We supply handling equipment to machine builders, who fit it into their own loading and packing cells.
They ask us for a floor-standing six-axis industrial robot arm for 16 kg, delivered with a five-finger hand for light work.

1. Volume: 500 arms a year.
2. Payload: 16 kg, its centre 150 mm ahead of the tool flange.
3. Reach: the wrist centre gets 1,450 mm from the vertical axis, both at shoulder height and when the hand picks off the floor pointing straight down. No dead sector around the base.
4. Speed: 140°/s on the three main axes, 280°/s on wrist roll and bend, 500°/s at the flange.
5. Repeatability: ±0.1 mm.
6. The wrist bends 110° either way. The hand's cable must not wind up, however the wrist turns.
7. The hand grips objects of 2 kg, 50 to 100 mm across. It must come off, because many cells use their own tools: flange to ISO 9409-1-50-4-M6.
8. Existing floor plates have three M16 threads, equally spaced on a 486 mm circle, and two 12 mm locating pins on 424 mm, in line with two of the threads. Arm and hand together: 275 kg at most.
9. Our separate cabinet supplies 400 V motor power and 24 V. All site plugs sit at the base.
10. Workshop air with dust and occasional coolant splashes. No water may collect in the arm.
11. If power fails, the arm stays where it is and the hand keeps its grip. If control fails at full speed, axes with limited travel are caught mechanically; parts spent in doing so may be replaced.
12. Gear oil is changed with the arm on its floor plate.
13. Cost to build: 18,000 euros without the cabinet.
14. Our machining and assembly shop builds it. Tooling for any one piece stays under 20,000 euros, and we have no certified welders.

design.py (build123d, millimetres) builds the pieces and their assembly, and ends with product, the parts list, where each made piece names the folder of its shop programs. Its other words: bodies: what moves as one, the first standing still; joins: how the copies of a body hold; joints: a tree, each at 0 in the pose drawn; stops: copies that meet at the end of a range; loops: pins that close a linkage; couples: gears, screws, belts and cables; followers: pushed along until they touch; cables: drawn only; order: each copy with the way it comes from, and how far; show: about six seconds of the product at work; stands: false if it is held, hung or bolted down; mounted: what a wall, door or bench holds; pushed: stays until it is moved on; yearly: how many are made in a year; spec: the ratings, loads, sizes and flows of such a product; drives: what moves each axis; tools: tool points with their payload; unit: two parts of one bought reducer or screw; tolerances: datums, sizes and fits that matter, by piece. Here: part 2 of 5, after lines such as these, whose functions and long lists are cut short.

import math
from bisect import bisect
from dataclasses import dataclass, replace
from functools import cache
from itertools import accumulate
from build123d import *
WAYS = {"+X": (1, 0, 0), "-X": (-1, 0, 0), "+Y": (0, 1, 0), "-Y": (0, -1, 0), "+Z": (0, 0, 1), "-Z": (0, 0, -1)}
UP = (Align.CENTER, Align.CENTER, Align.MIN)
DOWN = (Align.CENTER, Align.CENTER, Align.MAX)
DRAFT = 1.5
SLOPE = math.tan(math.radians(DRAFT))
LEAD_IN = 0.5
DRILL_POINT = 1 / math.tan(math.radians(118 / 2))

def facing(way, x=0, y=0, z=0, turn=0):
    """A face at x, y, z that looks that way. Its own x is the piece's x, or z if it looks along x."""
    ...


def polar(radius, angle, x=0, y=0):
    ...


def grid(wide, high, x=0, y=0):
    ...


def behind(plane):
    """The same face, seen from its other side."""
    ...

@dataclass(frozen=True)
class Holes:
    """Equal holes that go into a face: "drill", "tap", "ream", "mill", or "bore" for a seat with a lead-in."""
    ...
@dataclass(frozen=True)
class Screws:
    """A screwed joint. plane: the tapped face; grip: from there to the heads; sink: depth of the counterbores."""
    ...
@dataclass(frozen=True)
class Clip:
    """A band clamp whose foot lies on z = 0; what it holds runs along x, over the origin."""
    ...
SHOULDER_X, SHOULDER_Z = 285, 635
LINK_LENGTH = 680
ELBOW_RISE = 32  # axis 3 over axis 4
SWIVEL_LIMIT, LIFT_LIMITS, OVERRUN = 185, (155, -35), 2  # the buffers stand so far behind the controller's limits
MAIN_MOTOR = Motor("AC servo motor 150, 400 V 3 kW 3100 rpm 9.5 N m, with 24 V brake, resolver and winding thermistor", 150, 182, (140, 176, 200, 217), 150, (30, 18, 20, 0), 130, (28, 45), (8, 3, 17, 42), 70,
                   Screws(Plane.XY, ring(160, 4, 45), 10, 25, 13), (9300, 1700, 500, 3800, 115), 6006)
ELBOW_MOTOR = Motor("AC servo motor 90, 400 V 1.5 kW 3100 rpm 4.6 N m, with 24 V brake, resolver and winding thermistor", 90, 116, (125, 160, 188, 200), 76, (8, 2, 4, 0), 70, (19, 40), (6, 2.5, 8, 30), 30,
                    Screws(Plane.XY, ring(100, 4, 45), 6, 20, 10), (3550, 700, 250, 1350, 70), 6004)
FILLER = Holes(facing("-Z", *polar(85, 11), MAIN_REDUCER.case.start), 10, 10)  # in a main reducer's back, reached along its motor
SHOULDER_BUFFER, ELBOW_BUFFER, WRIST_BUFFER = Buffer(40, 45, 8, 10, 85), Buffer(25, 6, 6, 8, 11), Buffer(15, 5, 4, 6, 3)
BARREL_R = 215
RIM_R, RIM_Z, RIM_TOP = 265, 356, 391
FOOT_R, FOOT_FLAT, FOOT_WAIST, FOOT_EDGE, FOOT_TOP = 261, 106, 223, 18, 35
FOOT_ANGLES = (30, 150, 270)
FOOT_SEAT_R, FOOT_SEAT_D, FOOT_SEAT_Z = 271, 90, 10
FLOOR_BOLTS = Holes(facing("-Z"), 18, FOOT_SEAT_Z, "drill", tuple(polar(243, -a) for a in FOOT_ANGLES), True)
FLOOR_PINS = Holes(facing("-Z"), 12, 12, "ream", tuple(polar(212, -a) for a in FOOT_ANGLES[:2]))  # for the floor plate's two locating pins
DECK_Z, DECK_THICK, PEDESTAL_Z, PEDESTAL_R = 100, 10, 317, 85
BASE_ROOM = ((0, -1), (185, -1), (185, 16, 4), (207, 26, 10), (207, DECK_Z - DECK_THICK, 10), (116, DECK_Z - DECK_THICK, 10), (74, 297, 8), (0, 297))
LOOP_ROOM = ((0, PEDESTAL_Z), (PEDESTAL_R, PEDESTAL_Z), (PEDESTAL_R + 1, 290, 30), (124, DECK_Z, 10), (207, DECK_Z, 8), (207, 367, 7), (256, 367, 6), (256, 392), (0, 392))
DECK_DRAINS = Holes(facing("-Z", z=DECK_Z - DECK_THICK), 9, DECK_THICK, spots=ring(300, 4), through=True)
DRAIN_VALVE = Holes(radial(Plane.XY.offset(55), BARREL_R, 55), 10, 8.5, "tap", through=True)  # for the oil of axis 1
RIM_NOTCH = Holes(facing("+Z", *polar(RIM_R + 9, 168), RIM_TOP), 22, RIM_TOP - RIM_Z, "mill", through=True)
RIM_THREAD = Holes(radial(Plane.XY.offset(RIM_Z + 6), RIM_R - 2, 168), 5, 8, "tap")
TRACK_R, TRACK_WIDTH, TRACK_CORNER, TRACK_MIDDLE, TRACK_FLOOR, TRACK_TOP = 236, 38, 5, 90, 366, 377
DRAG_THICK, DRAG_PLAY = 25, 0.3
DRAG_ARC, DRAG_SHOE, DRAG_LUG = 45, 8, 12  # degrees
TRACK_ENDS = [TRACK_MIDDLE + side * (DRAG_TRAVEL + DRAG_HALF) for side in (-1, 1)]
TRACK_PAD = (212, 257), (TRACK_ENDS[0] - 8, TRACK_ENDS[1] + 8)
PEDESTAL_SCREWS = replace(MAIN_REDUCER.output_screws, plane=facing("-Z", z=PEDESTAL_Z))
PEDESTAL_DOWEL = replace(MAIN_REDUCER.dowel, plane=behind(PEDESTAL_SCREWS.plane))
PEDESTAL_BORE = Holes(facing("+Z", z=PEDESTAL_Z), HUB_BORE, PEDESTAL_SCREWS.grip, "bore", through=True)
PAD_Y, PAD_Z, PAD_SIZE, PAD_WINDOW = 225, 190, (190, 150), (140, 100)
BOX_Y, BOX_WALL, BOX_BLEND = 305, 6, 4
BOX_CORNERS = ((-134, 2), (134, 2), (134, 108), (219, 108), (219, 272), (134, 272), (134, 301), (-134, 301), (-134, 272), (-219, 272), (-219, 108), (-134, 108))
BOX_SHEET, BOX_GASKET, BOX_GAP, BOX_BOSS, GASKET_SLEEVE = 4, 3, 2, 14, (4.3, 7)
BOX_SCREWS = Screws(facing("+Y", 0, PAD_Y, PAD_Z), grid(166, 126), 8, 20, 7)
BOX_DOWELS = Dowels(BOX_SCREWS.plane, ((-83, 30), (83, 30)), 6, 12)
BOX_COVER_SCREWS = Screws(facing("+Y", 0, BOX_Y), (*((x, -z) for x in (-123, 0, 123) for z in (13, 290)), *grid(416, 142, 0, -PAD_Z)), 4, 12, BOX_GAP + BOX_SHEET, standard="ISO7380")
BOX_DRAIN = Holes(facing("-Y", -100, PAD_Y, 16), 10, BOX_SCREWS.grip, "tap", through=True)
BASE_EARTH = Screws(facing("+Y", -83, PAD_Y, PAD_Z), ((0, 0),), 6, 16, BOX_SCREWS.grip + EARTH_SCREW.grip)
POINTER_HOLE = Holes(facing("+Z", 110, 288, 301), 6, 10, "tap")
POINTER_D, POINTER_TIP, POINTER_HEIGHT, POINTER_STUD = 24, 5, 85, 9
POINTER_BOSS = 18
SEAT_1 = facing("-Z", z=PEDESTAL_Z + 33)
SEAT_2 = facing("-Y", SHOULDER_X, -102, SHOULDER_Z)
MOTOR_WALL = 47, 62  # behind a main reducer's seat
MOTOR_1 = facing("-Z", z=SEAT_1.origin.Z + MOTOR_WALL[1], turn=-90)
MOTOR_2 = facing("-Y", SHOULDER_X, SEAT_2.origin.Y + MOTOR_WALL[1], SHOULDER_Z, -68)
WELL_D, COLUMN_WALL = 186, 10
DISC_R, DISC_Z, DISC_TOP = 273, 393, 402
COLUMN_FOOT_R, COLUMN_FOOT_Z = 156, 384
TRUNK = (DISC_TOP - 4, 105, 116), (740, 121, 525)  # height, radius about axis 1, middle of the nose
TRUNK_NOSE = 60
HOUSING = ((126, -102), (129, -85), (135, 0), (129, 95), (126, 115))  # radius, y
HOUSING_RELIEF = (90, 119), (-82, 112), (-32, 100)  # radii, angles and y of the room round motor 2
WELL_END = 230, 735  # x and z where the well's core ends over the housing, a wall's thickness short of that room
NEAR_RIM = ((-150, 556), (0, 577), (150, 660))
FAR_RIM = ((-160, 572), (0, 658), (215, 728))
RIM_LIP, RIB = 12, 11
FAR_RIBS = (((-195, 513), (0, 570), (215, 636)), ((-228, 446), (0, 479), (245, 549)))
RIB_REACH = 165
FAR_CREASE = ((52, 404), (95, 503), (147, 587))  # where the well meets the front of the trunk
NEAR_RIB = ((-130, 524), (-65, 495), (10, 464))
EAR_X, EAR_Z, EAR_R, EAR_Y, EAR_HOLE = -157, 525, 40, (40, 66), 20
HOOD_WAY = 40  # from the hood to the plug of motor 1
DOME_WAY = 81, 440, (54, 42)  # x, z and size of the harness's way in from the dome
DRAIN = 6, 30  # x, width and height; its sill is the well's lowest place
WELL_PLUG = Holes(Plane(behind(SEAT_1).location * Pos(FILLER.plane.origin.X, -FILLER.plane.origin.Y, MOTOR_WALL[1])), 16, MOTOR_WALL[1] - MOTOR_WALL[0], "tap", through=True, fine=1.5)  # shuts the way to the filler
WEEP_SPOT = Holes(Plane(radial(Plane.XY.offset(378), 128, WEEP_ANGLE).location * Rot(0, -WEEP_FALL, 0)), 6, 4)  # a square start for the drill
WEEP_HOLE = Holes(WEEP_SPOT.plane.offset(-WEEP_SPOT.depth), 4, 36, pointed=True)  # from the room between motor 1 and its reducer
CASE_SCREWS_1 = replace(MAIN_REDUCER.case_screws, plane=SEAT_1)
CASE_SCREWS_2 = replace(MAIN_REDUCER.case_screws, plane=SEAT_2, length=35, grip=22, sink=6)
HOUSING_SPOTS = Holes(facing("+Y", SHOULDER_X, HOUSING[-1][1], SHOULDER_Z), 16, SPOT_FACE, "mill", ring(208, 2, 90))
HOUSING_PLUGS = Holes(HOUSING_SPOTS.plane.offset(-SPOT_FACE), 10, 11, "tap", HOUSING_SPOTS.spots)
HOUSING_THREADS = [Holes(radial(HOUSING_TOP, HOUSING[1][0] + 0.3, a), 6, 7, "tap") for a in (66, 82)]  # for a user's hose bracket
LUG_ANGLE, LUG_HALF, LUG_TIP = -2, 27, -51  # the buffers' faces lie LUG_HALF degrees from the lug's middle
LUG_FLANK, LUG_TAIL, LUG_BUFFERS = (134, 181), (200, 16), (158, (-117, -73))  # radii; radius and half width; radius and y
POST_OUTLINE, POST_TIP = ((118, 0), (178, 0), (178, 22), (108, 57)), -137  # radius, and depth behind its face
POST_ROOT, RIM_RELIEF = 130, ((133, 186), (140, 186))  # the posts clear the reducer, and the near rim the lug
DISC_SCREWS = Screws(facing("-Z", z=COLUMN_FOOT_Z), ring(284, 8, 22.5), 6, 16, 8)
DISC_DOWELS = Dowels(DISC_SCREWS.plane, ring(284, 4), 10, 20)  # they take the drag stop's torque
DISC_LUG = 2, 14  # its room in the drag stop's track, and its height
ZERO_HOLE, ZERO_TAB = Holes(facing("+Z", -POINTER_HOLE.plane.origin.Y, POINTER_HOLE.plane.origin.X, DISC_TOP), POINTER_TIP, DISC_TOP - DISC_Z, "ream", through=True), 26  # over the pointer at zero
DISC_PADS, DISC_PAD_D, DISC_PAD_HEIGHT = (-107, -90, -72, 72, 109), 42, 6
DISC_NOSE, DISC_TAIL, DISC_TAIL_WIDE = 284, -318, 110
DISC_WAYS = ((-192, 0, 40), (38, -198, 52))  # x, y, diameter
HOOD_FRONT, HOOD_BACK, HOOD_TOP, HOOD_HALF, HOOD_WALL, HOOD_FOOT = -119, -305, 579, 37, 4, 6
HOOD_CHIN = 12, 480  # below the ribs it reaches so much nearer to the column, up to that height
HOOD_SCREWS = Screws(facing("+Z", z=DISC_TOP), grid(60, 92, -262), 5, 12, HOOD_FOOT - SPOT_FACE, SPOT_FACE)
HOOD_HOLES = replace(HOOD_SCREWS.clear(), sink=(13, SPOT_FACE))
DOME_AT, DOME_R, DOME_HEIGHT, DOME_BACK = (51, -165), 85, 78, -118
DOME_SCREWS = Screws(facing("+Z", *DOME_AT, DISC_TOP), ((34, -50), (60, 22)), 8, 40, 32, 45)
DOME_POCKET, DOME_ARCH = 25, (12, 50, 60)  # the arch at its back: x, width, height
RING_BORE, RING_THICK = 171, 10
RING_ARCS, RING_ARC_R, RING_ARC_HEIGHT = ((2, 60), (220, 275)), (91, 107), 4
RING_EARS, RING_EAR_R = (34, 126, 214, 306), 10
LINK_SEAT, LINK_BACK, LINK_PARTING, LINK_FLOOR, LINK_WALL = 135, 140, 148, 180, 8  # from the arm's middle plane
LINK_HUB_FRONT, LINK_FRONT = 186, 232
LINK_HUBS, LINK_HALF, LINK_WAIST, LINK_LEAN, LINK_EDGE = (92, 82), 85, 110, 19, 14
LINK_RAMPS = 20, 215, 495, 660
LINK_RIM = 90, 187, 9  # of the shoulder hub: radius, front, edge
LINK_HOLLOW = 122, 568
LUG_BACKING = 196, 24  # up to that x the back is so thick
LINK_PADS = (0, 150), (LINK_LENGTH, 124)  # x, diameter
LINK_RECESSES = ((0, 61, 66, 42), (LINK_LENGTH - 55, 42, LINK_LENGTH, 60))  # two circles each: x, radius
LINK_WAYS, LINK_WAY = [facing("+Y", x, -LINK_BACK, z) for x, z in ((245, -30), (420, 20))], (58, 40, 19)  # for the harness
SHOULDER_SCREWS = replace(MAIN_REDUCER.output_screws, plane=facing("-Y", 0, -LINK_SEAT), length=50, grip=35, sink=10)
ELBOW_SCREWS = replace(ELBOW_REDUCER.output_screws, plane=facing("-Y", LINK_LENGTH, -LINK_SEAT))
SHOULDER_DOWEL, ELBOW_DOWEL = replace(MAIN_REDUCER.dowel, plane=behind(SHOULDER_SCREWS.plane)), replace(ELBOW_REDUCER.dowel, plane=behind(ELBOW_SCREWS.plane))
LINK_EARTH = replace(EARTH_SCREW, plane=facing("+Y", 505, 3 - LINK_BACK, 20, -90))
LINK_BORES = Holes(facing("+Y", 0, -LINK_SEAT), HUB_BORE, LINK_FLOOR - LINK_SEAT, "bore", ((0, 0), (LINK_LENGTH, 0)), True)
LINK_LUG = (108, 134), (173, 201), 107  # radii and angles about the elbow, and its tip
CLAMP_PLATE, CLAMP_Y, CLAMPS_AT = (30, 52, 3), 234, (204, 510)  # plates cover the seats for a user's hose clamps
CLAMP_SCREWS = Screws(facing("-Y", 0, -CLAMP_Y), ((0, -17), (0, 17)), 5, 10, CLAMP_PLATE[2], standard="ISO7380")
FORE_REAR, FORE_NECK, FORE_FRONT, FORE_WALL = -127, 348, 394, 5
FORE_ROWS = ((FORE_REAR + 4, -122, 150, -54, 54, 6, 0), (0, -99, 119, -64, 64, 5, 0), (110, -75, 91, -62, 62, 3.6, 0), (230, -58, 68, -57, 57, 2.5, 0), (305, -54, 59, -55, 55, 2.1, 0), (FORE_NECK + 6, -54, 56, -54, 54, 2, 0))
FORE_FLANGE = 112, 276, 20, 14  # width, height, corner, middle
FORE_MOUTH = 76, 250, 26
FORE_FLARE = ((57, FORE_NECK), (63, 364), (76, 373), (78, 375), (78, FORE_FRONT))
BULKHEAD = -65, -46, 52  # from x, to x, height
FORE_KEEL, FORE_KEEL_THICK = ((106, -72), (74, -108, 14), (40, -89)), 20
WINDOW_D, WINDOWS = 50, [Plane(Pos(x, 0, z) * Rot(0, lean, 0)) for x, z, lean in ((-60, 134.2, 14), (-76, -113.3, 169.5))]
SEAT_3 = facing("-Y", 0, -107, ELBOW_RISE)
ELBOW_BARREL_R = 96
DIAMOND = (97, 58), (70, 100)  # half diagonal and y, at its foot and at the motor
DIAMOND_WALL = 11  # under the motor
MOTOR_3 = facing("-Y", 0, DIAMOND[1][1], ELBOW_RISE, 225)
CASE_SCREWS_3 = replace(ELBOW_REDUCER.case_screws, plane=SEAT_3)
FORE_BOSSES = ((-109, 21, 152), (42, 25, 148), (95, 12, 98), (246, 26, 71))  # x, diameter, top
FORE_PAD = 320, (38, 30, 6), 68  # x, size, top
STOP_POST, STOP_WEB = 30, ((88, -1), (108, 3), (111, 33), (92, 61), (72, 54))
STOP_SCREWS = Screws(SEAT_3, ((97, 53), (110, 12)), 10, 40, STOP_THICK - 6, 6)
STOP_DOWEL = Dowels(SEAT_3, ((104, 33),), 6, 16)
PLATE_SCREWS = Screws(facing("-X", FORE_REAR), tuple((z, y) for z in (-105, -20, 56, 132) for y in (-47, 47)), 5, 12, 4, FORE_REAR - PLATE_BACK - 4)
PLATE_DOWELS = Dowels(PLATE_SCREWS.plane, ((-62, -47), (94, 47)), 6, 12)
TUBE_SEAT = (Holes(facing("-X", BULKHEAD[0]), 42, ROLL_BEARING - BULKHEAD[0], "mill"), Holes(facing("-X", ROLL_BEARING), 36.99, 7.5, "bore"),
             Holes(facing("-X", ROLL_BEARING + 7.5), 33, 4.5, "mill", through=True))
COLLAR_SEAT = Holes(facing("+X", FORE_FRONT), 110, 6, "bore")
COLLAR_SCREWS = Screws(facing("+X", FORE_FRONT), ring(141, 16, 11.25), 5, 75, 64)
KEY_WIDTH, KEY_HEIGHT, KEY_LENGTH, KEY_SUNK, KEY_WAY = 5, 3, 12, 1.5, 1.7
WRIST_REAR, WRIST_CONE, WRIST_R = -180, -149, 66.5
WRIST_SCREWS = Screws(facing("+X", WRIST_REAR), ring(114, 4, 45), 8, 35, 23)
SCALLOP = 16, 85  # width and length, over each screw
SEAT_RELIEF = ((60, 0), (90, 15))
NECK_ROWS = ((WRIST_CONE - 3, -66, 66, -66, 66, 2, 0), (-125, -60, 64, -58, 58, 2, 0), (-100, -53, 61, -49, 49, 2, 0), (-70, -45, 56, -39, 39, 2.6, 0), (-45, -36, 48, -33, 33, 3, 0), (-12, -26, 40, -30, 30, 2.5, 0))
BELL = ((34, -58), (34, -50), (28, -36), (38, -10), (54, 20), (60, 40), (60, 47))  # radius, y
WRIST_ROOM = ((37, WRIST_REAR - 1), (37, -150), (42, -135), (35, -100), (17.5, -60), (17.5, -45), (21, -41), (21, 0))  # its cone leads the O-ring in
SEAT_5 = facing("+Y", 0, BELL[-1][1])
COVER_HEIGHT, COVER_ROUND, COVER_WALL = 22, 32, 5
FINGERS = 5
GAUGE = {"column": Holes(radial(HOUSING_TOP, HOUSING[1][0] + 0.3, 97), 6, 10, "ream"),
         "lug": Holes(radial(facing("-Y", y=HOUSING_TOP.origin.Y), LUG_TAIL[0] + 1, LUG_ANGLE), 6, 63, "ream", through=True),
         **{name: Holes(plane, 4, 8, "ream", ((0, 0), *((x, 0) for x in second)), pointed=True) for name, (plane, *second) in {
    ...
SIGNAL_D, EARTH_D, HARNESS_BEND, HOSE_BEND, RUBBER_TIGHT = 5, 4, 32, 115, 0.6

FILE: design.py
HAND_LANE, EARTH_LANE = (-11.5, 0), (-6, 10.5)
# likewise in the arm's bundle, from motor 3 on
ARM_LANES = ((8, (3.5, 6), (8, 1)), (7, (-4, 6), (-8, 1.5)), (7, (2, -7), (7.5, -4)), (7, (-2, -1), (-4, -7.5)))
ARM_HAND_LANE, ARM_EARTH_LANE = (-7.5, -3.5), (3.5, -0.5)
# The bundles, 29 and 22 across, lie loose in corrugated hoses of 38 x 32 and 30 x 24. One half of a clamp has ribs that hold the hose
# in its corrugations; the other squeezes a grommet that holds the cables. Ribs and corrugations are drawn smooth
GROMMET_WIDTH, CLIP_TIGHT = 20, 0.2
LOOP_CLIP, HOSE_CLIP = (Clip(bore, 2 * GROMMET_WIDTH, Screws(Plane.XY, ((-10, foot), (10, foot)), 5, 10, 1.5)) for bore, foot in ((38, 25), (30, 22)))
LEAD_CLIP = Clip(SIGNAL_D, 12, Screws(Plane.XY, ((0, 8),), 4, 6, 1))
HOSE_FLANGE, HOSE_NECK = (76, 60, 7), 38
HOSE_FLANGE_SCREWS = Screws(LINK_WAYS[0], grid(62, 46), 5, 12, 5)
CLIP_NUT, CLIP_BOSS = 6, 24
CLIP_THREAD = LOOP_CLIP.screws.tapped(Plane.XY.offset(CLIP_NUT), CLIP_NUT)
DISC_CLIP_SCREW = Screws(facing("-Z", turn=180), CLIP_THREAD.spots, 5, 16, DISC_TOP - DISC_Z, standard="ISO7380")  # from above, so that the harness can be let go
BOX_WAY = Holes(facing("-Y", 0, PAD_Y, PAD_Z), 70, BOX_SCREWS.grip, "mill", through=True)  # the motors' plugs pass it

# Axis 1: a hose lies on the deck, turns up and runs back under the turntable; its bend rolls round the pedestal. Each run: radius, height, corners.
LOOP_LOW, LOOP_HIGH = (176, DECK_Z + LOOP_CLIP.middle, (65, 25, -13)), (194, DISC_Z - LOOP_CLIP.middle, (-20, 14, 49, 82, 115, 148, 181, 214, 247))
LOOP_TURN = (*polar(169, -72), LOOP_LOW[1]), (*polar(200, -69), LOOP_HIGH[1] - 18)
HOOD_CORNER = 6  # of the upper run, where the cables of motor 1 branch off


def loop_seat(way, z, run, k):
    """A clamp's seat at the middle of a run's straight k."""
    radius, _, angles = run
    angle, half = (angles[k] + angles[k + 1]) / 2, (angles[k] - angles[k + 1]) / 2
    return Plane((*polar(radius * math.cos(math.radians(half)), angle), z), polar(1, angle + 90), WAYS[way])


DECK_SEAT = loop_seat("+Z", DECK_Z, LOOP_LOW, 0)  # a hand reaches it through the window behind the connector box
DISC_SEATS = [loop_seat("-Z", DISC_Z, LOOP_HIGH, k) for k in (HOOD_CORNER - 1, HOOD_CORNER + 1)]
# Axis 2: a hose of 1 m stands in a loop behind the link arm, clear of the wrist's motors. Axis 3: one of 0.9 m unrolls from the elbow's barrel.
# Neither bends tighter than R 90, three diameters, anywhere in its axis's range.
HOSE_Y, SHOULDER_HOSE_Y, WRAP_R, WRAP_START, WRAP_LEAN = -86, 270, 120, 140, 10
WELL_SEAT = facing("-Y", 120, 80, 672, 139)
POST_SEAT = facing("+Y", 316, HOSE_Y - HOSE_CLIP.middle, 15, -100)
FORE_SEAT = Plane(facing("-Y", 0, HOSE_Y + HOSE_CLIP.middle, ELBOW_RISE, WRAP_START - 90).location * Pos(0, WRAP_R) * Rot(0, 0, -WRAP_LEAN))
# Axes 4 to 6: the hand's lead is clipped fast to each link. It crosses axes 4 and 6 in slip rings, and axis 5 as a retractile coil.
LEAD_SEATS = [facing("+Y", x, 63, z) for x, z in ((-100, -70), (130, -20), (300, 4))]
CONE_SPOT = Holes(facing("+Y", -165, WRIST_R), 26, 1, "mill")
CONE_SEAT = Plane(CONE_SPOT.plane.location * Pos(0, -4, -CONE_SPOT.depth))
COVER_SEATS = [facing("+Z", x, -11, COVER_HEIGHT) for x in (0, 50)]
COIL_CORNER = 24  # from the coil's axis; it gives a coil of 33 across


# ---------------------------------------------------------------- sculpted bodies

def cross_section(x, y0, y1, z0, z1, n, mid, slope):
    """The outline across X at x: y0 to y1 wide at height mid, z0 to z1 high. n: 2 an ellipse, 6 nearly square. Both halves lean in from mid by slope."""
    y, half, edges = (y0 + y1) / 2, (y1 - y0) / 2, []
    for high, power in zip((z1 - mid, z0 - mid), n):
        lean = min(slope * abs(high), 0.6 * half)
        turns = [k * math.pi / 400 for k in range(401)]
        rise = [abs(math.sin(t)) ** (2 / power) if 0 < k < 400 else 0 for k, t in enumerate(turns)]
        fine = [Vector(x, y + (half - lean * r) * math.copysign(abs(math.cos(t)) ** (2 / power), math.cos(t)), mid + high * r) for t, r in zip(turns, rise)]
        run = [0, *accumulate((b - a).length for a, b in zip(fine, fine[1:]))]
        spots = [(bisect(run, s := run[-1] * k / 12) - 1, s) for k in range(1, 12)]
        points = [fine[0], *(fine[i] + (fine[i + 1] - fine[i]) * ((s - run[i]) / (run[i + 1] - run[i])) for i, s in spots), fine[-1]]
        ways = [Vector(0, -lean, way * high).normalized() * (run[-1] / 12) for way in (1, -1)]
        edges.append(Edge.make_spline(points, ways, parameters=list(range(13)), scale=False))
    return Wire(edges)


def even(rows):
    """Rows at even steps, on curves that pass through the given ones and never overshoot them."""
    flat = [(*r[:5], *(r[5] if isinstance(r[5], tuple) else (r[5], r[5])), r[6]) for r in rows]
    steps = [math.hypot(b[0] - a[0], max(abs(v - u) for u, v in zip(a[1:5], b[1:5]))) for a, b in zip(flat, flat[1:])]
    rates = [[(v - u) / h for u, v in zip(a, b)] for a, b, h in zip(flat, flat[1:], steps)]
    slopes = [rates[0], *([2 * p * q / (p + q) if p * q > 0 else 0 for p, q in zip(a, b)] for a, b in zip(rates, rates[1:])), rates[-1]]
    out, count = [], min(max(round(sum(steps) / 25), 12), 24)
    for i in range(count):
        s, k = i * sum(steps) / (count - 1), 0
        while k < len(steps) - 1 and s > steps[k]:
            s, k = s - steps[k], k + 1
        t, h = s / steps[k], steps[k]
        r = [(1 + 2 * t) * (1 - t) ** 2 * a + t * (1 - t) ** 2 * h * p + t * t * (3 - 2 * t) * b + t * t * (t - 1) * h * q for a, b, p, q in zip(flat[k], flat[k + 1], slopes[k], slopes[k + 1])]
        out.append((*r[:5], (r[5], r[6]), r[7]))
    return out


def sculpted(rows, wall=0, at=Plane.XY):
    """A smooth solid along X through rows (x, y0, y1, z0, z1, n, mid), parted at mid; with wall, the room inside it."""
    rows = even([(x, y0 + wall, y1 - wall, z0 + wall, z1 - wall, n, mid) for x, y0, y1, z0, z1, n, mid in rows])
    return Solid.make_loft([at * cross_section(*r, 1.5 * SLOPE) for r in rows])


# ---------------------------------------------------------------- common features

def outline(corners, radius=0):
    """A face through corners (x, y); a third number, or else radius, rounds a corner."""
    with BuildSketch() as sketch:
        with BuildLine():
            Polyline(*[c[:2] for c in corners], close=True)
        make_face()
        for x, y, *own in corners:
            if r := (own or [radius])[0]:
                fillet(sketch.vertices().sort_by_distance((x, y, 0))[0], r)
    face = sketch.face()
    return face if face.normal_at().Z > 0 else -face


def rounded(wide, high, radius):
    return outline(((-wide / 2, -high / 2), (wide / 2, -high / 2), (wide / 2, high / 2), (-wide / 2, high / 2)), radius)


def teardrop(x0, r0, x1, r1, grow=0):
    """Two circles on x, and the tangents between them."""
    angle = math.degrees(math.acos((r0 - r1) / (x1 - x0)))
    a, b, c, d = polar(r0 + grow, angle, x0), polar(r0 + grow, -angle, x0), polar(r1 + grow, -angle, x1), polar(r1 + grow, angle, x1)
    return Face(Wire([Edge.make_three_point_arc(a, (x0 - r0 - grow, 0), b), Edge.make_line(b, c), Edge.make_three_point_arc(c, (x1 + r1 + grow, 0), d), Edge.make_line(d, a)]))


def sector(radii, angles):
    (r0, r1), (a0, a1) = radii, angles
    arc = lambda r, *turns: Edge.make_three_point_arc(*(polar(r, a) for a in turns))
    return Face(Wire([Edge.make_line(polar(r0, a0), polar(r1, a0)), arc(r1, a0, (a0 + a1) / 2, a1), Edge.make_line(polar(r1, a1), polar(r0, a1)), arc(r0, a1, (a0 + a1) / 2, a0)]))


def star(hub, reach, width, root):
    """A hub with an arm for each finger; root rounds the corners between them."""
    with BuildSketch() as sketch:
        Circle(hub)
        with PolarLocations(reach / 2, FINGERS):
            Rectangle(reach, width)
        fillet([v for v in sketch.vertices() if abs(math.hypot(v.X, v.Y) - hub) < 0.01], root)
    return sketch.face()


def spun(corners, plane=Plane.XY, mode=Mode.ADD):
    """Revolves corners (radius, height) about the plane's normal."""
    return revolve(plane.location * (Plane.XZ * outline(corners)), Axis(plane.origin, plane.z_dir), mode=mode)


def closed(corners):
    return (0, corners[0][1]), *corners, (0, corners[-1][1])


def turn(piece):
    spun(piece.line() + piece.line(inner=True)[::-1])


def boss(plane, d, height, mode=Mode.ADD):
    """A cast boss whose top is the plane; it widens toward its root."""
    spun(closed(((d / 2 + height * SLOPE, -height), (d / 2, 0))), plane, mode)


def drill(*patterns):
    for holes in patterns:
        r, depth = holes.d / 2, holes.depth
        corners = [(r, 0), (r, -depth)]
        if holes.kind == "bore":
            corners[:1] = (r + LEAD_IN, 0), (r, -LEAD_IN)
        if holes.sink:
            corners[:1] = (holes.sink[0] / 2, 0), (holes.sink[0] / 2, -holes.sink[1]), (r, -holes.sink[1])
        if holes.kind == "tap" and not holes.through:
            core = r - holes.pitch / 2
            corners += (core, -depth), (core, -depth - 2 * holes.pitch)
        if holes.kind == "ream" and not holes.through:
            corners += (r - 0.1, -depth), (r - 0.1, -depth - 0.5)
        floor_r, floor = corners[-1]
        tool = Solid.revolve(Plane.XZ * outline(((0, 0), *corners, (0, floor - DRILL_POINT * floor_r * holes.pointed))), 360, Axis.Z)
        with Locations(holes.plane), Locations(*holes.spots):
            add(tool, mode=Mode.SUBTRACT)


def flat(distance, start, end, mode=Mode.SUBTRACT):
    """A flat on a shaft's +x side."""
    with Locations((distance, 0, start)):
        Box(10, 30, end - start, align=(Align.MIN, Align.CENTER, Align.MIN), mode=mode)


def bore_flat(d, distance, start, end):
    """The flat in a bore that takes a shaft's flat."""
    half = math.sqrt((d / 2 + 0.3) ** 2 - distance ** 2)
    edges = Edge.make_three_point_arc((distance, -half), (d / 2 + 0.3, 0), (distance, half)), Edge.make_line((distance, half), (distance, -half))
    extrude(Pos(0, 0, start) * Face(Wire(edges)), end - start, (0, 0, 1))


def keyway(width, reach, start, end):
    with Locations((0, 0, start)):
        Box(reach, width, end - start, align=(Align.MIN, Align.CENTER, Align.MIN), mode=Mode.SUBTRACT)


def run_out(d, z):
    """The cross hole in a hub of diameter d in which a blind keyway ends."""
    return Holes(facing("+X", d / 2, 0, z), KEY_WIDTH - 0.2, 7, through=True)


def hub_keyway(motor):
    """Width, and reach from the axis, of the keyway for a motor's key."""
    width, height, *_ = motor.key
    return width, motor.shaft[0] / 2 + height + 0.3


def key_seat(d, z):
    """The floor of a key's seat on a shaft's +x side."""
    return facing("+X", d / 2 - KEY_SUNK, 0, z) * teardrop((KEY_WIDTH - KEY_LENGTH) / 2, KEY_WIDTH / 2, (KEY_LENGTH - KEY_WIDTH) / 2, KEY_WIDTH / 2)


def set_screw_hole(d, z):
    return Holes(facing("+X", d / 2, 0, z), 4, d / 2 - 3, "tap", through=True)


def clip_boss(clip, seat, height, mode=Mode.ADD):
    """A cast boss under a clamp's foot."""
    x, foot = clip.screws.spots[-1]
    top = Plane(seat.location * Pos(0, foot - 4))
    if x:
        loft([top.offset(-z) * teardrop(-x, CLIP_BOSS / 2, x, CLIP_BOSS / 2, z * SLOPE) for z in (0, height)], ruled=True, mode=mode)
    else:
        boss(top, CLIP_BOSS, height, mode)


def track_sector(angles, play=0, corner=0):
    face = sector((TRACK_R - TRACK_WIDTH / 2 + play, TRACK_R + TRACK_WIDTH / 2 - play), angles)
    return face.fillet_2d(corner, face.vertices()) if corner else face


# ---------------------------------------------------------------- base

@cache
def base_body():
    corners = [polar(math.hypot(FOOT_R, FOOT_FLAT / 2), a + side * math.degrees(math.atan(FOOT_FLAT / 2 / FOOT_R))) for a in FOOT_ANGLES for side in (-1, 1)]
    with BuildPart() as base:
        with BuildSketch():
            with BuildLine():
                for k, angle in enumerate(FOOT_ANGLES):
                    ThreePointArc(corners[2 * k], polar(FOOT_R + 2, angle), corners[2 * k + 1])
                    ThreePointArc(corners[2 * k + 1], polar(FOOT_WAIST, angle + 60), corners[(2 * k + 2) % 6])
            make_face()
        extrude(amount=FOOT_TOP + 2)
        spun(closed(((FOOT_R + 10, 0), (FOOT_R + 10, FOOT_EDGE - 1), (BARREL_R - 3, FOOT_TOP + 1))), mode=Mode.INTERSECT)
        spun(closed(((BARREL_R + 6, 0), (BARREL_R + 6, FOOT_TOP - 3), (BARREL_R, FOOT_TOP + 1, 6), (BARREL_R, RIM_Z - 2, 4), (RIM_R, RIM_Z + 1), (RIM_R, RIM_TOP))))
        wide, high = (v / 2 for v in PAD_SIZE)
        pad = outline(((-wide, -high, 10), (0, -high - 3), (wide, -high, 10), (wide, high, 10), (0, high + 3), (-wide, high, 10)))
        extrude(BOX_SCREWS.plane * pad, -40)
    return base.part


@cache
def base_room():
    with BuildPart() as room:
        spun(BASE_ROOM)
        spun(LOOP_ROOM)
        extrude(Pos(0, 0, TRACK_TOP) * sector(*TRACK_PAD), RIM_Z - TRACK_TOP, mode=Mode.SUBTRACT)
        extrude(BOX_SCREWS.plane.offset(1) * rounded(*PAD_WINDOW, 15), -45)
    return room.part


DECK_THREAD = LOOP_CLIP.screws.tapped(DECK_SEAT, DECK_THICK)


def make_base():
    with BuildPart() as base:
        add(base_body())
        add(base_room(), mode=Mode.SUBTRACT)
        with Locations(*[(*polar(FOOT_SEAT_R, a), FOOT_SEAT_Z) for a in FOOT_ANGLES]):
            Cylinder(FOOT_SEAT_D / 2, FOOT_TOP, align=UP, mode=Mode.SUBTRACT)
        extrude(Pos(0, 0, TRACK_TOP) * track_sector(TRACK_ENDS, corner=TRACK_CORNER), TRACK_FLOOR - TRACK_TOP, mode=Mode.SUBTRACT)
        drill(FLOOR_BOLTS, FLOOR_PINS, DECK_DRAINS, DECK_THREAD, DRAIN_VALVE, RIM_NOTCH, RIM_THREAD)
        drill(PEDESTAL_BORE, PEDESTAL_SCREWS.clear(), PEDESTAL_DOWEL.tight(), BOX_SCREWS.tapped(), BOX_DOWELS.tight(), BASE_EARTH.tapped())
    return base.part


def make_drag_stop():
    with BuildPart() as shoe:
        extrude(track_sector((-DRAG_SHOE / 2, DRAG_SHOE / 2), DRAG_PLAY, TRACK_CORNER), DRAG_THICK)
    return shoe.part


def make_swivel_buffer():
    with BuildPart() as buffer:
        extrude(track_sector((-DRAG_ARC / 2, DRAG_ARC / 2), (TRACK_WIDTH - DRAG_THICK) / 2), DRAG_THICK)
    return buffer.part


def box_outline(inset=0):
    """The cross-shaped outline of the connector box, in x and z."""
    return outline([(x - math.copysign(inset, x), z - math.copysign(inset, z - PAD_Z), 3 + inset if abs(x) < 200 and 100 < z < 280 else 11 - inset) for x, z in BOX_CORNERS])


def box_taper(y):
    return Solid.make_loft([(facing("-Y", y=at) * box_outline(lean)).outer_wire() for at, lean in ((y, (BOX_Y - PAD_Y) * SLOPE), (BOX_Y, 0))], True)


def box_mouth():
    """The box's opening; the bosses for the cover's screws and for the pointer blend into its wall."""
    with BuildSketch() as sketch:
        add(box_outline(BOX_WALL + BOX_BLEND))
        with Locations(*[(x, -down) for x, down in BOX_COVER_SCREWS.spots]):
            Circle((BOX_BOSS - 1) / 2 + BOX_BLEND, mode=Mode.SUBTRACT)
        x, _, z = POINTER_HOLE.plane.origin
        with Locations((x + 3, z - 13.5)):
            Circle(POINTER_BOSS / 2 + BOX_BLEND, mode=Mode.SUBTRACT)
        offset(amount=BOX_BLEND)
    return sketch.face()


@cache
def connector_box_body():
    with BuildPart() as box:
        add(box_taper(PAD_Y))
        extrude(facing("-Y", y=BOX_Y) * box_mouth(), BOX_Y - PAD_Y - BOX_SCREWS.grip, taper=DRAFT, mode=Mode.SUBTRACT)
    return box.part


POINTER_SEAT = Holes(POINTER_HOLE.plane, POINTER_D + 1, 1)
POINTER_THREAD = replace(POINTER_HOLE, plane=POINTER_HOLE.plane.offset(-POINTER_SEAT.depth))


def make_connector_box():
    with BuildPart() as box:
        add(connector_box_body())
        drill(BOX_WAY, BOX_DRAIN, BOX_SCREWS.clear(), BASE_EARTH.clear(thick=BOX_SCREWS.grip), BOX_DOWELS.free(through=BOX_SCREWS.grip), BOX_COVER_SCREWS.tapped(), POINTER_SEAT, POINTER_THREAD)
    return box.part


# ---------------------------------------------------------------- column

def trunk(grow=0):
    """The leaning body between axis 1 and the shoulder."""
    return Solid.make_loft([(Pos(0, 0, z) * teardrop(0, r, nose, TRUNK_NOSE, grow)).outer_wire() for z, r, nose in TRUNK], True)


def under(arc, side, drop=0, lean=-SLOPE, onward=()):
    """All that lies under an arc in x and z, on one side of the middle plane; it rises by lean on the way out."""
    a, b, c = ((x, 0, z - drop) for x, z in arc)
    corners = [c, *((x, 0, z) for x, z in onward)]
    corners += (corners[-1][0], 0, DECK_Z - 2 * drop), (a[0], 0, DECK_Z - 2 * drop), a
    face = Face(Wire([Edge.make_three_point_arc(a, b, c), *(Edge.make_line(p, q) for p, q in zip(corners, corners[1:]))]))
    return Solid.extrude(face, Vector(0, side, lean) * 200)


def band(within, arc, side, root, lean=SLOPE):
    """A rib under an arc, as far as it lies within a body."""
    with BuildPart() as rib:
        add(under(arc, side))
        add(under(arc, side, root, lean), mode=Mode.SUBTRACT)
        add(within, mode=Mode.INTERSECT)
    return rib.part


def column_foot():
    seat, top = SEAT_1.origin.Z, DISC_TOP - 0.5
    with BuildPart() as foot:
        spun(closed(((HOUSING[0][0], seat), (HOUSING[0][0], COLUMN_FOOT_Z), (COLUMN_FOOT_R, COLUMN_FOOT_Z), (COLUMN_FOOT_R, DISC_TOP))))
        extrude(Plane.YZ * outline(((-160, seat), (160, seat), (160, top - 3), (0, top), (-160, top - 3))), 160, both=True, mode=Mode.INTERSECT)
    return foot.part


def disc_room():
    """The turntable cover's room under the column's flange and keel; they stand solid on the foot."""
    with BuildPart() as room:
        extrude(Plane.YZ * outline(((-200, DISC_Z), (200, DISC_Z), (200, DISC_TOP + 6), (0, DISC_TOP + 1), (-200, DISC_TOP + 6))).moved(Pos(0, 0, 140)), 150)
        Cylinder(COLUMN_FOOT_R, SHOULDER_Z, align=UP, mode=Mode.SUBTRACT)
    return room.part


def post_tip(side):
    """The end of the back (1) or the forward (-1) post, with x along its face."""
    angle = LIFT_LIMITS[side < 0] + LUG_ANGLE + side * (LUG_HALF + OVERRUN)
    return Plane(facing("-Y", SHOULDER_X, POST_TIP, SHOULDER_Z, angle).location * Pos(0, side * (LUG_TIP - POST_TIP) * SLOPE))


def stop_post(side, y=0):
    with BuildPart() as post:
        extrude(post_tip(side) * outline([(r, side * depth) for r, depth in POST_OUTLINE], 2), POST_TIP - y, taper=-DRAFT)
        boss(behind(SEAT_2), 2 * POST_ROOT, 40, Mode.SUBTRACT)
    return post.part

@cache
def column_body():
    hidden = ((SHOULDER_X, SHOULDER_Z + 60), (SHOULDER_X + 40, SHOULDER_Z))  # the trunk ends inside the housing
    with BuildPart() as column:
        add([under(NEAR_RIM, -1, onward=((190, 720), *hidden)), under(FAR_RIM, 1, onward=hidden)])
        add(trunk(), mode=Mode.INTERSECT)
        add([band(trunk(RIM_LIP), rim, side, RIB + 6) for rim, side in ((NEAR_RIM, -1), (FAR_RIM, 1))])
        add(band(trunk(RIM_LIP + 2), NEAR_RIB, -1, RIB + 4))
        add(band(trunk(3), FAR_CREASE, 1, RIB + 5))
        tail = (FAR_RIM[0][0] + 2, EAR_Y[0] + 1), (-60, EAR_Y[0] + 1), (-60, 106), (FAR_RIM[0][0] + 4, EAR_Y[1] - 4)
        add(band(Solid.extrude(outline(tail), (0, 0, SHOULDER_Z + 20)), [(x, z - 1) for x, z in FAR_RIM], 1, RIB + 2))
        spun(closed(HOUSING), facing("+Y", SHOULDER_X, 0, SHOULDER_Z))
        spun(((110, 116), (112, 113), (116, 113), (118, 116)), facing("+Y", SHOULDER_X, 0, SHOULDER_Z), Mode.SUBTRACT)
        for arc in FAR_RIBS:
            (rear, _), _, (front, _) = arc
            corners = (rear + 4, 85), (rear + 1, EAR_Y[0] + 1), (front - 1, EAR_Y[0] + 1), (front - 4, HOUSING[-1][1] + 8)
            plan = Face(Wire([*map(Edge.make_line, corners, corners[1:]), Edge.make_three_point_arc(corners[-1], (0, RIB_REACH), corners[0])]))
            add(band(Solid.extrude(plan, (0, 0, SHOULDER_Z + 20)), arc, 1, RIB + 14, 0.07))
        # lifting ears, each on a web that runs down to the foot
        web = outline(((EAR_X - 27, EAR_Z - 27), (-86, DISC_TOP - 4), (-40, DISC_TOP - 4), (-40, EAR_Z + 20), (EAR_X, EAR_Z + 20)))
        for way, side in (("-Y", -1), ("+Y", 1)):
            extrude(facing("-Y", y=side * EAR_Y[0]) * web, -side * 14, taper=DRAFT)
            boss(facing(way, EAR_X, side * EAR_Y[1], EAR_Z), 2 * EAR_R, EAR_Y[1] - EAR_Y[0])
        # flange and keel under the shoulder
        flange = outline(((120, DISC_TOP - 4), (198, DISC_TOP - 4), (198, 412), (322, 513), (300, 521), (178, 427), (176, DISC_TOP + 8), (120, DISC_TOP + 6)))
        extrude(Plane.XZ * flange, 66, both=True, taper=DRAFT)
        keel = outline(((160, DISC_TOP - 1), (212, DISC_TOP - 1), (204, 412), (346, 520), (300, 530)))
        extrude(Plane.XZ * keel, 9, both=True, taper=3)
        add(disc_room(), mode=Mode.SUBTRACT)
        add(column_foot())
        # posts for the shoulder's buffers
        extrude(facing("-Y", SHOULDER_X, LUG_TIP + 4, SHOULDER_Z) * sector(*RIM_RELIEF), 70, taper=-DRAFT, mode=Mode.SUBTRACT)
        add([stop_post(1), stop_post(-1)])
    return column.part


def gear_room(plane):
    """The cored room for a main reducer and its motor's spigot."""
    spun(closed(((92, 1), (92, 3 - MOTOR_WALL[0]), (62, 3 - MOTOR_WALL[0]), (62, -MOTOR_WALL[1] - 5))), plane)


@cache
def column_room():
    floor, shoulder = MOTOR_1.origin.Z + 3, facing("+Y", SHOULDER_X, 0, SHOULDER_Z)
    with BuildPart() as room:
        add(trunk(-COLUMN_WALL))
        extrude(Plane.XZ * outline(((-150, floor), (SHOULDER_X, floor), (SHOULDER_X, SHOULDER_Z), WELL_END, (-150, WELL_END[1]))), 150, both=True, mode=Mode.INTERSECT)
        spun(closed(((126, -120), (126, -75), (106, -55), (106, 120))), shoulder, Mode.SUBTRACT)
        add(stop_post(1, LUG_TIP), mode=Mode.SUBTRACT)
        clip_boss(HOSE_CLIP, WELL_SEAT, 25, Mode.SUBTRACT)
        gear_room(SEAT_1)
        with Locations(MOTOR_1.location * motor_socket(MAIN_MOTOR).location):
            Cylinder(HOOD_WAY / 2, 45, align=UP)
        x, z, size = DOME_WAY
        extrude(facing("-Y", x, -60, z) * rounded(*size, 18), 50)
        x, size = DRAIN
        arch = outline(((x - size / 2, DISC_TOP + 1), (x + size / 2, DISC_TOP + 1), (x + size / 2, DISC_TOP + size + 2, 14), (x - size / 2, DISC_TOP + size + 2, 14)))
        extrude(facing("-Y", y=80) * arch, -45)
    return room.part


@cache
def housing_room():
    with BuildPart() as room:
        gear_room(SEAT_2)
        spun(closed(((WELL_D / 2 + 1, -MOTOR_WALL[1] - 3), (WELL_D / 2 + 1, -240))), SEAT_2)
        radii, angles, (near, far) = HOUSING_RELIEF
        extrude(facing("-Y", SHOULDER_X, far, SHOULDER_Z) * sector(radii, angles), far - near)
        with Locations(MOTOR_2.location * motor_socket(MAIN_MOTOR).location):  # to the motor's plug
            Cylinder(25, 40, align=UP)
    return room.part


def main_seats(seat, motor):
    """What is bored for a main reducer and its motor, all from the reducer's side."""
    wall = MOTOR_WALL[1] - MOTOR_WALL[0]
    return (Holes(seat, 190, MOTOR_WALL[0], "bore"), Holes(seat.offset(-MOTOR_WALL[0]), MAIN_MOTOR.spigot, wall, "bore", through=True),
            MAIN_MOTOR.screws.tapped(motor.offset(wall), through=wall))


def ear_holes():
    with BuildPart() as holes:
        for way, side in (("-Y", -1), ("+Y", 1)):
            spun(closed(((16, 0), (16, -3), (EAR_HOLE / 2, -3), (EAR_HOLE / 2, -EAR_Y[0]))), facing(way, EAR_X, side * EAR_Y[1], EAR_Z))
    return holes.part


FILLER_WAY = Holes(SEAT_2.offset(-MOTOR_WALL[0]), 15, MOTOR_WALL[1] - MOTOR_WALL[0] + 4, "mill", (tuple(FILLER.plane.origin)[:2],), True)
COLUMN_JIG_HOLES = HOUSING_PLUGS, *HOUSING_THREADS, WELL_PLUG.raised(4), WEEP_HOLE, HOSE_CLIP.screws.tapped(WELL_SEAT), GAUGE["column"]


def make_column():
    with BuildPart() as column:
        add(column_body())
        add([column_room(), housing_room(), ear_holes()], mode=Mode.SUBTRACT)
        drill(*main_seats(SEAT_1, MOTOR_1), *main_seats(SEAT_2, MOTOR_2), FILLER_WAY, CASE_SCREWS_1.tapped(), CASE_SCREWS_2.tapped(), DISC_SCREWS.tapped(), DISC_DOWELS.tight())
        drill(HOUSING_SPOTS, WEEP_SPOT, *COLUMN_JIG_HOLES)
        with Locations(MOTOR_1, MOTOR_2):
            Cylinder(WELL_D / 2 - 1, 6, align=DOWN, mode=Mode.SUBTRACT)
    return column.part


@cache
def turntable_cover_body():
    low, r = COLUMN_FOOT_Z - DISC_SCREWS.grip, COLUMN_FOOT_R
    with BuildPart() as cover:
        with BuildSketch(Plane.XY.offset(DISC_Z)):
            Circle(DISC_R)
            with Locations((DISC_NOSE - 60, 0)):
                Circle(60)
            with Locations((DISC_TAIL + 50, 0)):
                RectangleRounded(100, DISC_TAIL_WIDE, 15)
            x, y, _ = ZERO_HOLE.plane.origin
            SlotCenterPoint((0.9 * x, 0.9 * y), (x, y), ZERO_TAB)
        extrude(amount=DISC_TOP - DISC_Z, taper=DRAFT)
        room, high = DISC_LUG
        loft([Pos(0, 0, z) * track_sector((lean / 4 - DRAG_LUG / 2, DRAG_LUG / 2 - lean / 4), room + lean) for z, lean in ((DISC_Z, 0), (DISC_Z - high, high * SLOPE))], ruled=True)
        for angle in DISC_PADS:
            boss(facing("+Z", *polar(DISC_R - DISC_PAD_D / 2 - 1, angle), DISC_TOP + DISC_PAD_HEIGHT), DISC_PAD_D, DISC_PAD_HEIGHT)
        spun(closed(((DOME_R + 1, 0), (DOME_R + 2, 10))), DOME_SCREWS.plane, Mode.SUBTRACT)
        spun(closed(((r + 7, low), (r + 9, DISC_Z))))
        spun(closed(((128, low), (129, COLUMN_FOOT_Z), (r + 1, COLUMN_FOOT_Z), (r + 2, DISC_TOP))), mode=Mode.SUBTRACT)
        for x, y, d in DISC_WAYS:
            boss(facing("-Z", x, y, low), d, DISC_TOP - low, Mode.SUBTRACT)
    return cover.part


DISC_HOLES = (*(DISC_CLIP_SCREW.clear(Plane(seat.location * DISC_CLIP_SCREW.plane.location)) for seat in DISC_SEATS),
              *(screws.tapped(through=DISC_TOP - DISC_Z) for screws in (HOOD_SCREWS, DOME_SCREWS)), ZERO_HOLE)


def make_turntable_cover():
    with BuildPart() as cover:
        add(turntable_cover_body())
        drill(DISC_SCREWS.clear(), DISC_DOWELS.free(through=DISC_SCREWS.grip), *DISC_HOLES)
    return cover.part


def hood_shape(wall=0):
    """The hood over the harness or, with wall, the room in it, which is open below and toward the column."""
    back, top, low, front = HOOD_BACK + wall, HOOD_TOP - wall, DISC_TOP - wall, HOOD_FRONT + 3 * wall
    chin, high = HOOD_CHIN
    with BuildPart() as hood:
        with BuildSketch(Plane.XZ):
            with BuildLine():
                Polyline((-175, top), (front - 8, top), (front - 4, high + chin), (front + chin - 4, high), (front + chin, low), (back, low))
                Bezier((back, low), (back + 8, top - 62), (back + 42, top), (-175, top))
            make_face()
        extrude(amount=HOOD_HALF + 1, both=True)
        half, lean = HOOD_HALF - wall, (HOOD_TOP - DISC_TOP) * SLOPE
        extrude(Plane.YZ * outline(((-half, low), (half, low), (half - lean, HOOD_TOP + 1), (lean - half, HOOD_TOP + 1))), -400, mode=Mode.INTERSECT)
    return hood.part


@cache
def cable_hood_body():
    with BuildPart() as hood:
        add(hood_shape())
        extrude(Pos(DISC_TAIL + 50, 0, DISC_TOP) * rounded(100, DISC_TAIL_WIDE, 15), HOOD_FOOT, taper=3)
    return hood.part


def make_cable_hood():
    with BuildPart() as hood:
        add(cable_hood_body())
        add(hood_shape(HOOD_WALL), mode=Mode.SUBTRACT)
        drill(HOOD_HOLES)
    return hood.part


def dome_shape(wall=0):
    with BuildPart() as ball:
        with Locations((0, 0, DOME_HEIGHT - DOME_R)):
            Sphere(DOME_R - wall, rotation=(0, 0, 90))
        back = DOME_BACK - DOME_AT[1] - wall
        extrude(Plane.YZ * outline(((-100, 0), (back, 0), (back - 8, 100), (-100, 100))), 100, both=True, mode=Mode.INTERSECT)
        for x, y in DOME_SCREWS.spots * bool(wall):
            boss(facing("-Z", x, y), DOME_POCKET + 8, DOME_HEIGHT, Mode.SUBTRACT)
    return ball.part


@cache
def dome_body():
    """The cover over the harness where it rises through the turntable, about its own middle."""
    with BuildPart() as dome:
        add(dome_shape())
        add(dome_shape(5), mode=Mode.SUBTRACT)
        x, wide, high = DOME_ARCH
        arch = outline(((x - wide / 2, -1), (x + wide / 2, -1), (x + wide / 2 - 3, high - 2, 20), (x - wide / 2 + 3, high - 2, 20)))
        extrude(facing("-Y", y=DOME_BACK - DOME_AT[1] + 1) * arch, 14, mode=Mode.SUBTRACT)
    return dome.part


DOME_HOLES = replace(DOME_SCREWS.clear(Plane.XY), sink=(DOME_POCKET, DOME_SCREWS.sink))


def make_dome():
    with BuildPart() as dome:
        add(dome_body())
        drill(DOME_HOLES)
    return dome.part


def shoulder_ring_outline():
    r = HOUSING[0][0]
    with BuildSketch() as sketch:
        Circle(r)
        with Locations(*[polar(r - 2, a) for a in RING_EARS]):
            Circle(RING_EAR_R)
        fillet([v for v in sketch.vertices() if abs(math.hypot(v.X, v.Y) - r) < 0.01 and abs(v.Y) > 1], 9)
    return sketch.face()


RING_HOLES = replace(CASE_SCREWS_2, grip=RING_THICK - CASE_SCREWS_2.sink).clear(Plane.XY)
RING_SEAT = Holes(Plane.XY.offset(RING_THICK), RING_BORE, RING_THICK, "bore", through=True)


def make_shoulder_ring():
    with BuildPart() as clamp:
        extrude(shoulder_ring_outline(), RING_THICK)
        for angles in RING_ARCS:
            extrude(Pos(0, 0, RING_THICK) * sector(RING_ARC_R, angles), RING_ARC_HEIGHT)
        drill(RING_SEAT, RING_HOLES)
    return clamp.part


# ---------------------------------------------------------------- link arm

def link_slice(y, inset):
    """The link arm's outline, drawn in by inset, at y from the middle plane."""
    (r0, r1), half = LINK_HUBS, LINK_HALF - inset
    with BuildSketch(Plane.XZ.offset(y)) as sketch:
        with BuildLine():
            for side in (-1, 1):
                Bezier((0, side * (r0 - inset)), (35, side * (r0 - inset)), (55, side * half), (LINK_WAIST, side * half))
                Line((LINK_WAIST, side * half), (LINK_LENGTH, side * (r1 - inset)))
            CenterArc((0, 0), r0 - inset, 90, 180)
            CenterArc((LINK_LENGTH, 0), r1 - inset, -90, 180)
        make_face()
    return sketch.sketch.face()


def link_side_view(wall=0):
    """The link arm from its edge: flat at the back, deep in the middle and thin at the hubs."""
    hub, deep, (a, b, c, d) = LINK_HUB_FRONT - wall, LINK_FRONT - wall, LINK_RAMPS
    with BuildSketch() as sketch:
        with BuildLine():
            Polyline((a, -hub), (-100, -hub), (-100, -LINK_BACK - wall), (800, -LINK_BACK - wall), (800, -hub), (d, -hub))
            Bezier((a, -hub), ((a + b) / 2, -hub), ((a + b) / 2, -deep), (b, -deep))
            Line((b, -deep), (c, -deep))
            Bezier((c, -deep), ((c + d) / 2, -deep), ((c + d) / 2, -hub), (d, -hub))
        make_face()
    return sketch.face()


def link_beam(wall=0):
    with BuildPart() as beam:
        loft([link_slice(LINK_BACK - 1, wall), link_slice(LINK_FRONT + 1, wall + LINK_LEAN)], ruled=True)
        extrude(link_side_view(wall), 100, both=True, mode=Mode.INTERSECT)
        front = [e for e in beam.edges() if min(-(e @ 0).Y, -(e @ 1).Y) > LINK_PARTING + 10 and ((e @ 0).X != (e @ 1).X or e.geom_type != GeomType.LINE)]
        fillet([e for e in front if abs((e @ 0.5).X - (e @ 0).X) > 0.1], LINK_EDGE - wall)
        if not wall:
            fillet(beam.faces().sort_by(Axis.Y)[-1].edges(), LINK_PARTING - LINK_BACK)
    return beam.part


def link_recess(circles, floor=LINK_FLOOR):
    return Solid.make_loft([(Plane.XZ.offset(y) * teardrop(*circles, (y - LINK_FLOOR) / 10)).outer_wire() for y in (floor, LINK_FRONT)], True)


LUG_END = facing("-Y", y=LUG_TIP, turn=LUG_ANGLE)
LUG_FLANKS = {side: Rot(0, 0, side * LUG_HALF) * Pos(0, -side * SHOULDER_BUFFER.height) for side in (1, -1)}
LUG_THREADS = [SHOULDER_BUFFER.tapped(Plane(LUG_END.location * flank * Rot(-side * (90 + DRAFT), 0, 0) * Pos(LUG_BUFFERS[0], side * (y - LUG_TIP))))
               for side, flank in LUG_FLANKS.items() for y in LUG_BUFFERS[1]]


def lug_outline():
    half = [*(tuple((LUG_FLANKS[1] * Pos(r, 0)).position)[:2] for r in LUG_FLANK), LUG_TAIL]
    return outline([*half, *((x, -y) for x, y in half[::-1])], 3)


@cache
def link_arm_body():
    (r0, r1), (a0, a1), tip = LINK_LUG
    with BuildPart() as arm:
        add(link_beam())
        radius, front, edge = LINK_RIM
        spun(closed(((radius - 0.5, LINK_PARTING), (radius - 1.5, front, edge))), facing("-Y"))
        for x, d in LINK_PADS:
            boss(facing("+Y", x, -LINK_SEAT), d, 8)
        loft([facing("-Y", LINK_LENGTH, -y) * sector((r0 - k, r1 + k), (a0 - k / 2, a1 + k / 2)) for y, k in ((tip, 0), (LINK_BACK + 2, 1))], ruled=True)
        for x in CLAMPS_AT:
            extrude(facing("-Y", x, 8 - CLAMP_Y) * rounded(CLAMP_PLATE[0] + 1, CLAMP_PLATE[1] + 1, 7), 8, taper=3)
        extrude(LUG_END * lug_outline(), LINK_PARTING + LUG_TIP, taper=-DRAFT)
        clip_boss(HOSE_CLIP, POST_SEAT, LINK_BACK + POST_SEAT.origin.Y + 1)
        boss(LINK_EARTH.plane, CLIP_BOSS, 4)
    return arm.part


@cache
def link_arm_room():
    start, end = LINK_HOLLOW
    with BuildPart() as room:
        add(link_beam(LINK_WALL))
        extrude(facing("-Y", (start + end) / 2) * rounded(end - start, 170, 40), 250, mode=Mode.INTERSECT)
        reach, thick = LUG_BACKING
        backing = outline(((0, -LINK_BACK), (reach + thick / 2, -LINK_BACK), (reach - thick / 2, -LINK_BACK - thick), (0, -LINK_BACK - thick)))
        extrude(backing, 100, both=True, mode=Mode.SUBTRACT)
        for way in LINK_WAYS:
            extrude(way.offset(1) * rounded(*LINK_WAY), -LINK_WALL - 3)
    return room.part


def clamp_threads(x):
    return CLAMP_SCREWS.tapped(facing("-Y", x, -CLAMP_Y), through=12)


LINK_THREADS = HOSE_CLIP.screws.tapped(POST_SEAT), LINK_EARTH.tapped(through=LINK_WALL + 3)
LINK_JIG_HOLES = *LUG_THREADS, HOSE_FLANGE_SCREWS.tapped(through=LINK_WALL), GAUGE["lug"], GAUGE["elbow hub"]


def make_link_arm():
    with BuildPart() as arm:
        add(link_arm_body())
        add([link_arm_room(), *map(link_recess, LINK_RECESSES)], mode=Mode.SUBTRACT)
        drill(LINK_BORES, SHOULDER_SCREWS.clear(), ELBOW_SCREWS.clear(), *map(clamp_threads, CLAMPS_AT))
        drill(SHOULDER_DOWEL.tight(), ELBOW_DOWEL.tight(), *LINK_THREADS, *LINK_JIG_HOLES)
    return arm.part


# ---------------------------------------------------------------- forearm

def rear_outline():
    """The forearm's rear flange and the motor plate, in y and z."""
    wide, high, corner, middle = FORE_FLANGE
    low, top, half = middle - high / 2, middle + high / 2, wide / 2
    return outline(((-half, low, corner), (0, low - 2, 200), (half, low, corner), (half, top, corner), (0, top + 2, 200), (-half, top, corner)))


def diamond(half, y, top):
    """The elbow motor's seat at y; its upper corner is cut off at top."""
    return facing("-Y", 0, y, ELBOW_RISE) * outline(((-half, 0), (0, -half), (half, 0), (half - top, top), (top - half, top)), 3)


@cache
def forearm_body():
    (foot, foot_y), (seat, seat_y) = DIAMOND
    with BuildPart() as arm:
        add(sculpted(FORE_ROWS, at=Plane.XZ))
        extrude(Plane.YZ.offset(FORE_REAR) * rear_outline(), 8, taper=10)
        with BuildSketch():
            with BuildLine():
                a, b, c, *rest = [(x, r) for r, x in FORE_FLARE]
                ThreePointArc(a, b, c)
                Polyline(c, *rest, (FORE_FRONT, 0), (FORE_NECK - 6, 0), (FORE_NECK - 6, 50), a)
            make_face()
        revolve(axis=Axis.X)
        boss(SEAT_3, 2 * ELBOW_BARREL_R, -SEAT_3.origin.Y)
        loft([diamond(foot + 2, 20, 77), diamond(foot, foot_y, 76), diamond(seat, seat_y, 65)], ruled=True)
        for x, d, top in FORE_BOSSES:
            with Locations((x, 0, top)):
                Cylinder(d / 2, 55, align=DOWN)
        x, (length, width, corner), top = FORE_PAD
        side = outline(((-length / 2, -40), (length / 2, -40), (length / 2, 0), (-length / 2, 0)))
        pad = extrude(facing("-Y", x, 0, top) * side, width / 2, both=True, taper=DRAFT, mode=Mode.PRIVATE)
        add(pad.fillet(corner, [e for e in pad.edges() if abs((e % 0.5).Z) > 0.9 and abs((e @ 0.5).Y) > 1]))
        extrude(Plane.XZ * outline(FORE_KEEL), FORE_KEEL_THICK / 2, both=True, taper=3)
        extrude(SEAT_3 * outline(STOP_WEB), SEAT_3.origin.Y, taper=-DRAFT)
        for x, z in STOP_SCREWS.spots:
            boss(facing("-Y", x, SEAT_3.origin.Y, ELBOW_RISE + z), STOP_POST, -SEAT_3.origin.Y)
        clip_boss(HOSE_CLIP, FORE_SEAT, 35)
        for seat in LEAD_SEATS:
            clip_boss(LEAD_CLIP, seat, 15)
    return arm.part


@cache
def forearm_room():
    (foot, foot_y), (seat, seat_y) = DIAMOND
    with BuildPart() as room:
        add(sculpted(FORE_ROWS, FORE_WALL, Plane.XZ))
        with Locations((FORE_REAR, 0, 0)):
            Box(28, 200, 400, mode=Mode.SUBTRACT)
        extrude(Pos(FORE_REAR - 1, 0, FORE_FLANGE[3]) * (Plane.YZ * rounded(*FORE_MOUTH)), 17)
        spun(closed(((45, FORE_NECK - 10), (52, FORE_NECK + 10), (52, FORE_FRONT + 1))), facing("+X"))
        spun(closed(((72, 1), (72, -22), (80, -28), (80, -50), (66, -75))), SEAT_3)
        spun(closed(((32, 1), (32, -DIAMOND_WALL - 1))), behind(MOTOR_3))
        loft([diamond(foot - 9, 40, 68), diamond(foot - 9, foot_y, 69), diamond(seat - 2, seat_y - DIAMOND_WALL, 61)], ruled=True)
        with Locations(*WINDOWS):
            Cylinder(WINDOW_D / 2, 4 * FORE_WALL)
        with Locations(((BULKHEAD[0] + BULKHEAD[1]) / 2, 0, 0)):
            Box(BULKHEAD[1] - BULKHEAD[0], 118, BULKHEAD[2], mode=Mode.SUBTRACT)
    return room.part


ELBOW_SEAT = Holes(SEAT_3, 150, 26, "bore", through=True)
DIAMOND_SEAT = Holes(behind(MOTOR_3), ELBOW_MOTOR.spigot, DIAMOND_WALL, "bore", through=True), ELBOW_MOTOR.screws.tapped(behind(MOTOR_3), DIAMOND_WALL)
LOAD_THREADS = [Holes(facing("+Z", x, 0, top), 8, 8, "tap") for x, d, top in FORE_BOSSES[1:2]]  # for a supplementary load
FORE_JIG_HOLES = *LOAD_THREADS, HOSE_CLIP.screws.tapped(FORE_SEAT), *(LEAD_CLIP.screws.tapped(seat, 15) for seat in LEAD_SEATS), GAUGE["forearm"]


def make_forearm():
    with BuildPart() as arm:
        add(forearm_body())
        add(forearm_room(), mode=Mode.SUBTRACT)
        drill(ELBOW_SEAT, CASE_SCREWS_3.tapped(), STOP_SCREWS.tapped(), STOP_DOWEL.tight(), *DIAMOND_SEAT, *TUBE_SEAT, PLATE_SCREWS.tapped(), PLATE_DOWELS.tight())
        drill(COLLAR_SEAT, COLLAR_SCREWS.tapped(), *FORE_JIG_HOLES)
    return arm.part


# ---------------------------------------------------------------- wrist

@cache
def wrist_body_body():
    with BuildPart() as wrist:
        with BuildSketch():
            with BuildLine():
                Polyline(BELL[1], BELL[0], (0, BELL[0][1]), (0, BELL[-1][1]), BELL[-1], BELL[-2])
                Spline(*BELL[1:-1])
            make_face()
        revolve(axis=Axis.Y)
        add(sculpted(NECK_ROWS))
        spun(closed(((WRIST_R, WRIST_REAR), (WRIST_R, WRIST_CONE - 1), (WRIST_R - 8, WRIST_CONE + 3))), facing("+X"))
        spun(closed(SEAT_RELIEF), SEAT_5, Mode.SUBTRACT)
    return wrist.part


def wrist_body_room():
    with BuildPart() as room:
        spun(closed(WRIST_ROOM), facing("+X"))
        spun(closed(((42, 1), (42, -20), (20, -20), (20, -65))), SEAT_5)
    return room.part


def scallops():
    width, length = SCALLOP
    with BuildPart() as cuts:
        with BuildSketch(WRIST_SCREWS.plane.offset(WRIST_SCREWS.grip)):
            for x, y in WRIST_SCREWS.spots:
                SlotCenterPoint((1.2 * x, 1.2 * y), (x, y), width)
        extrude(amount=length)
    return cuts.part
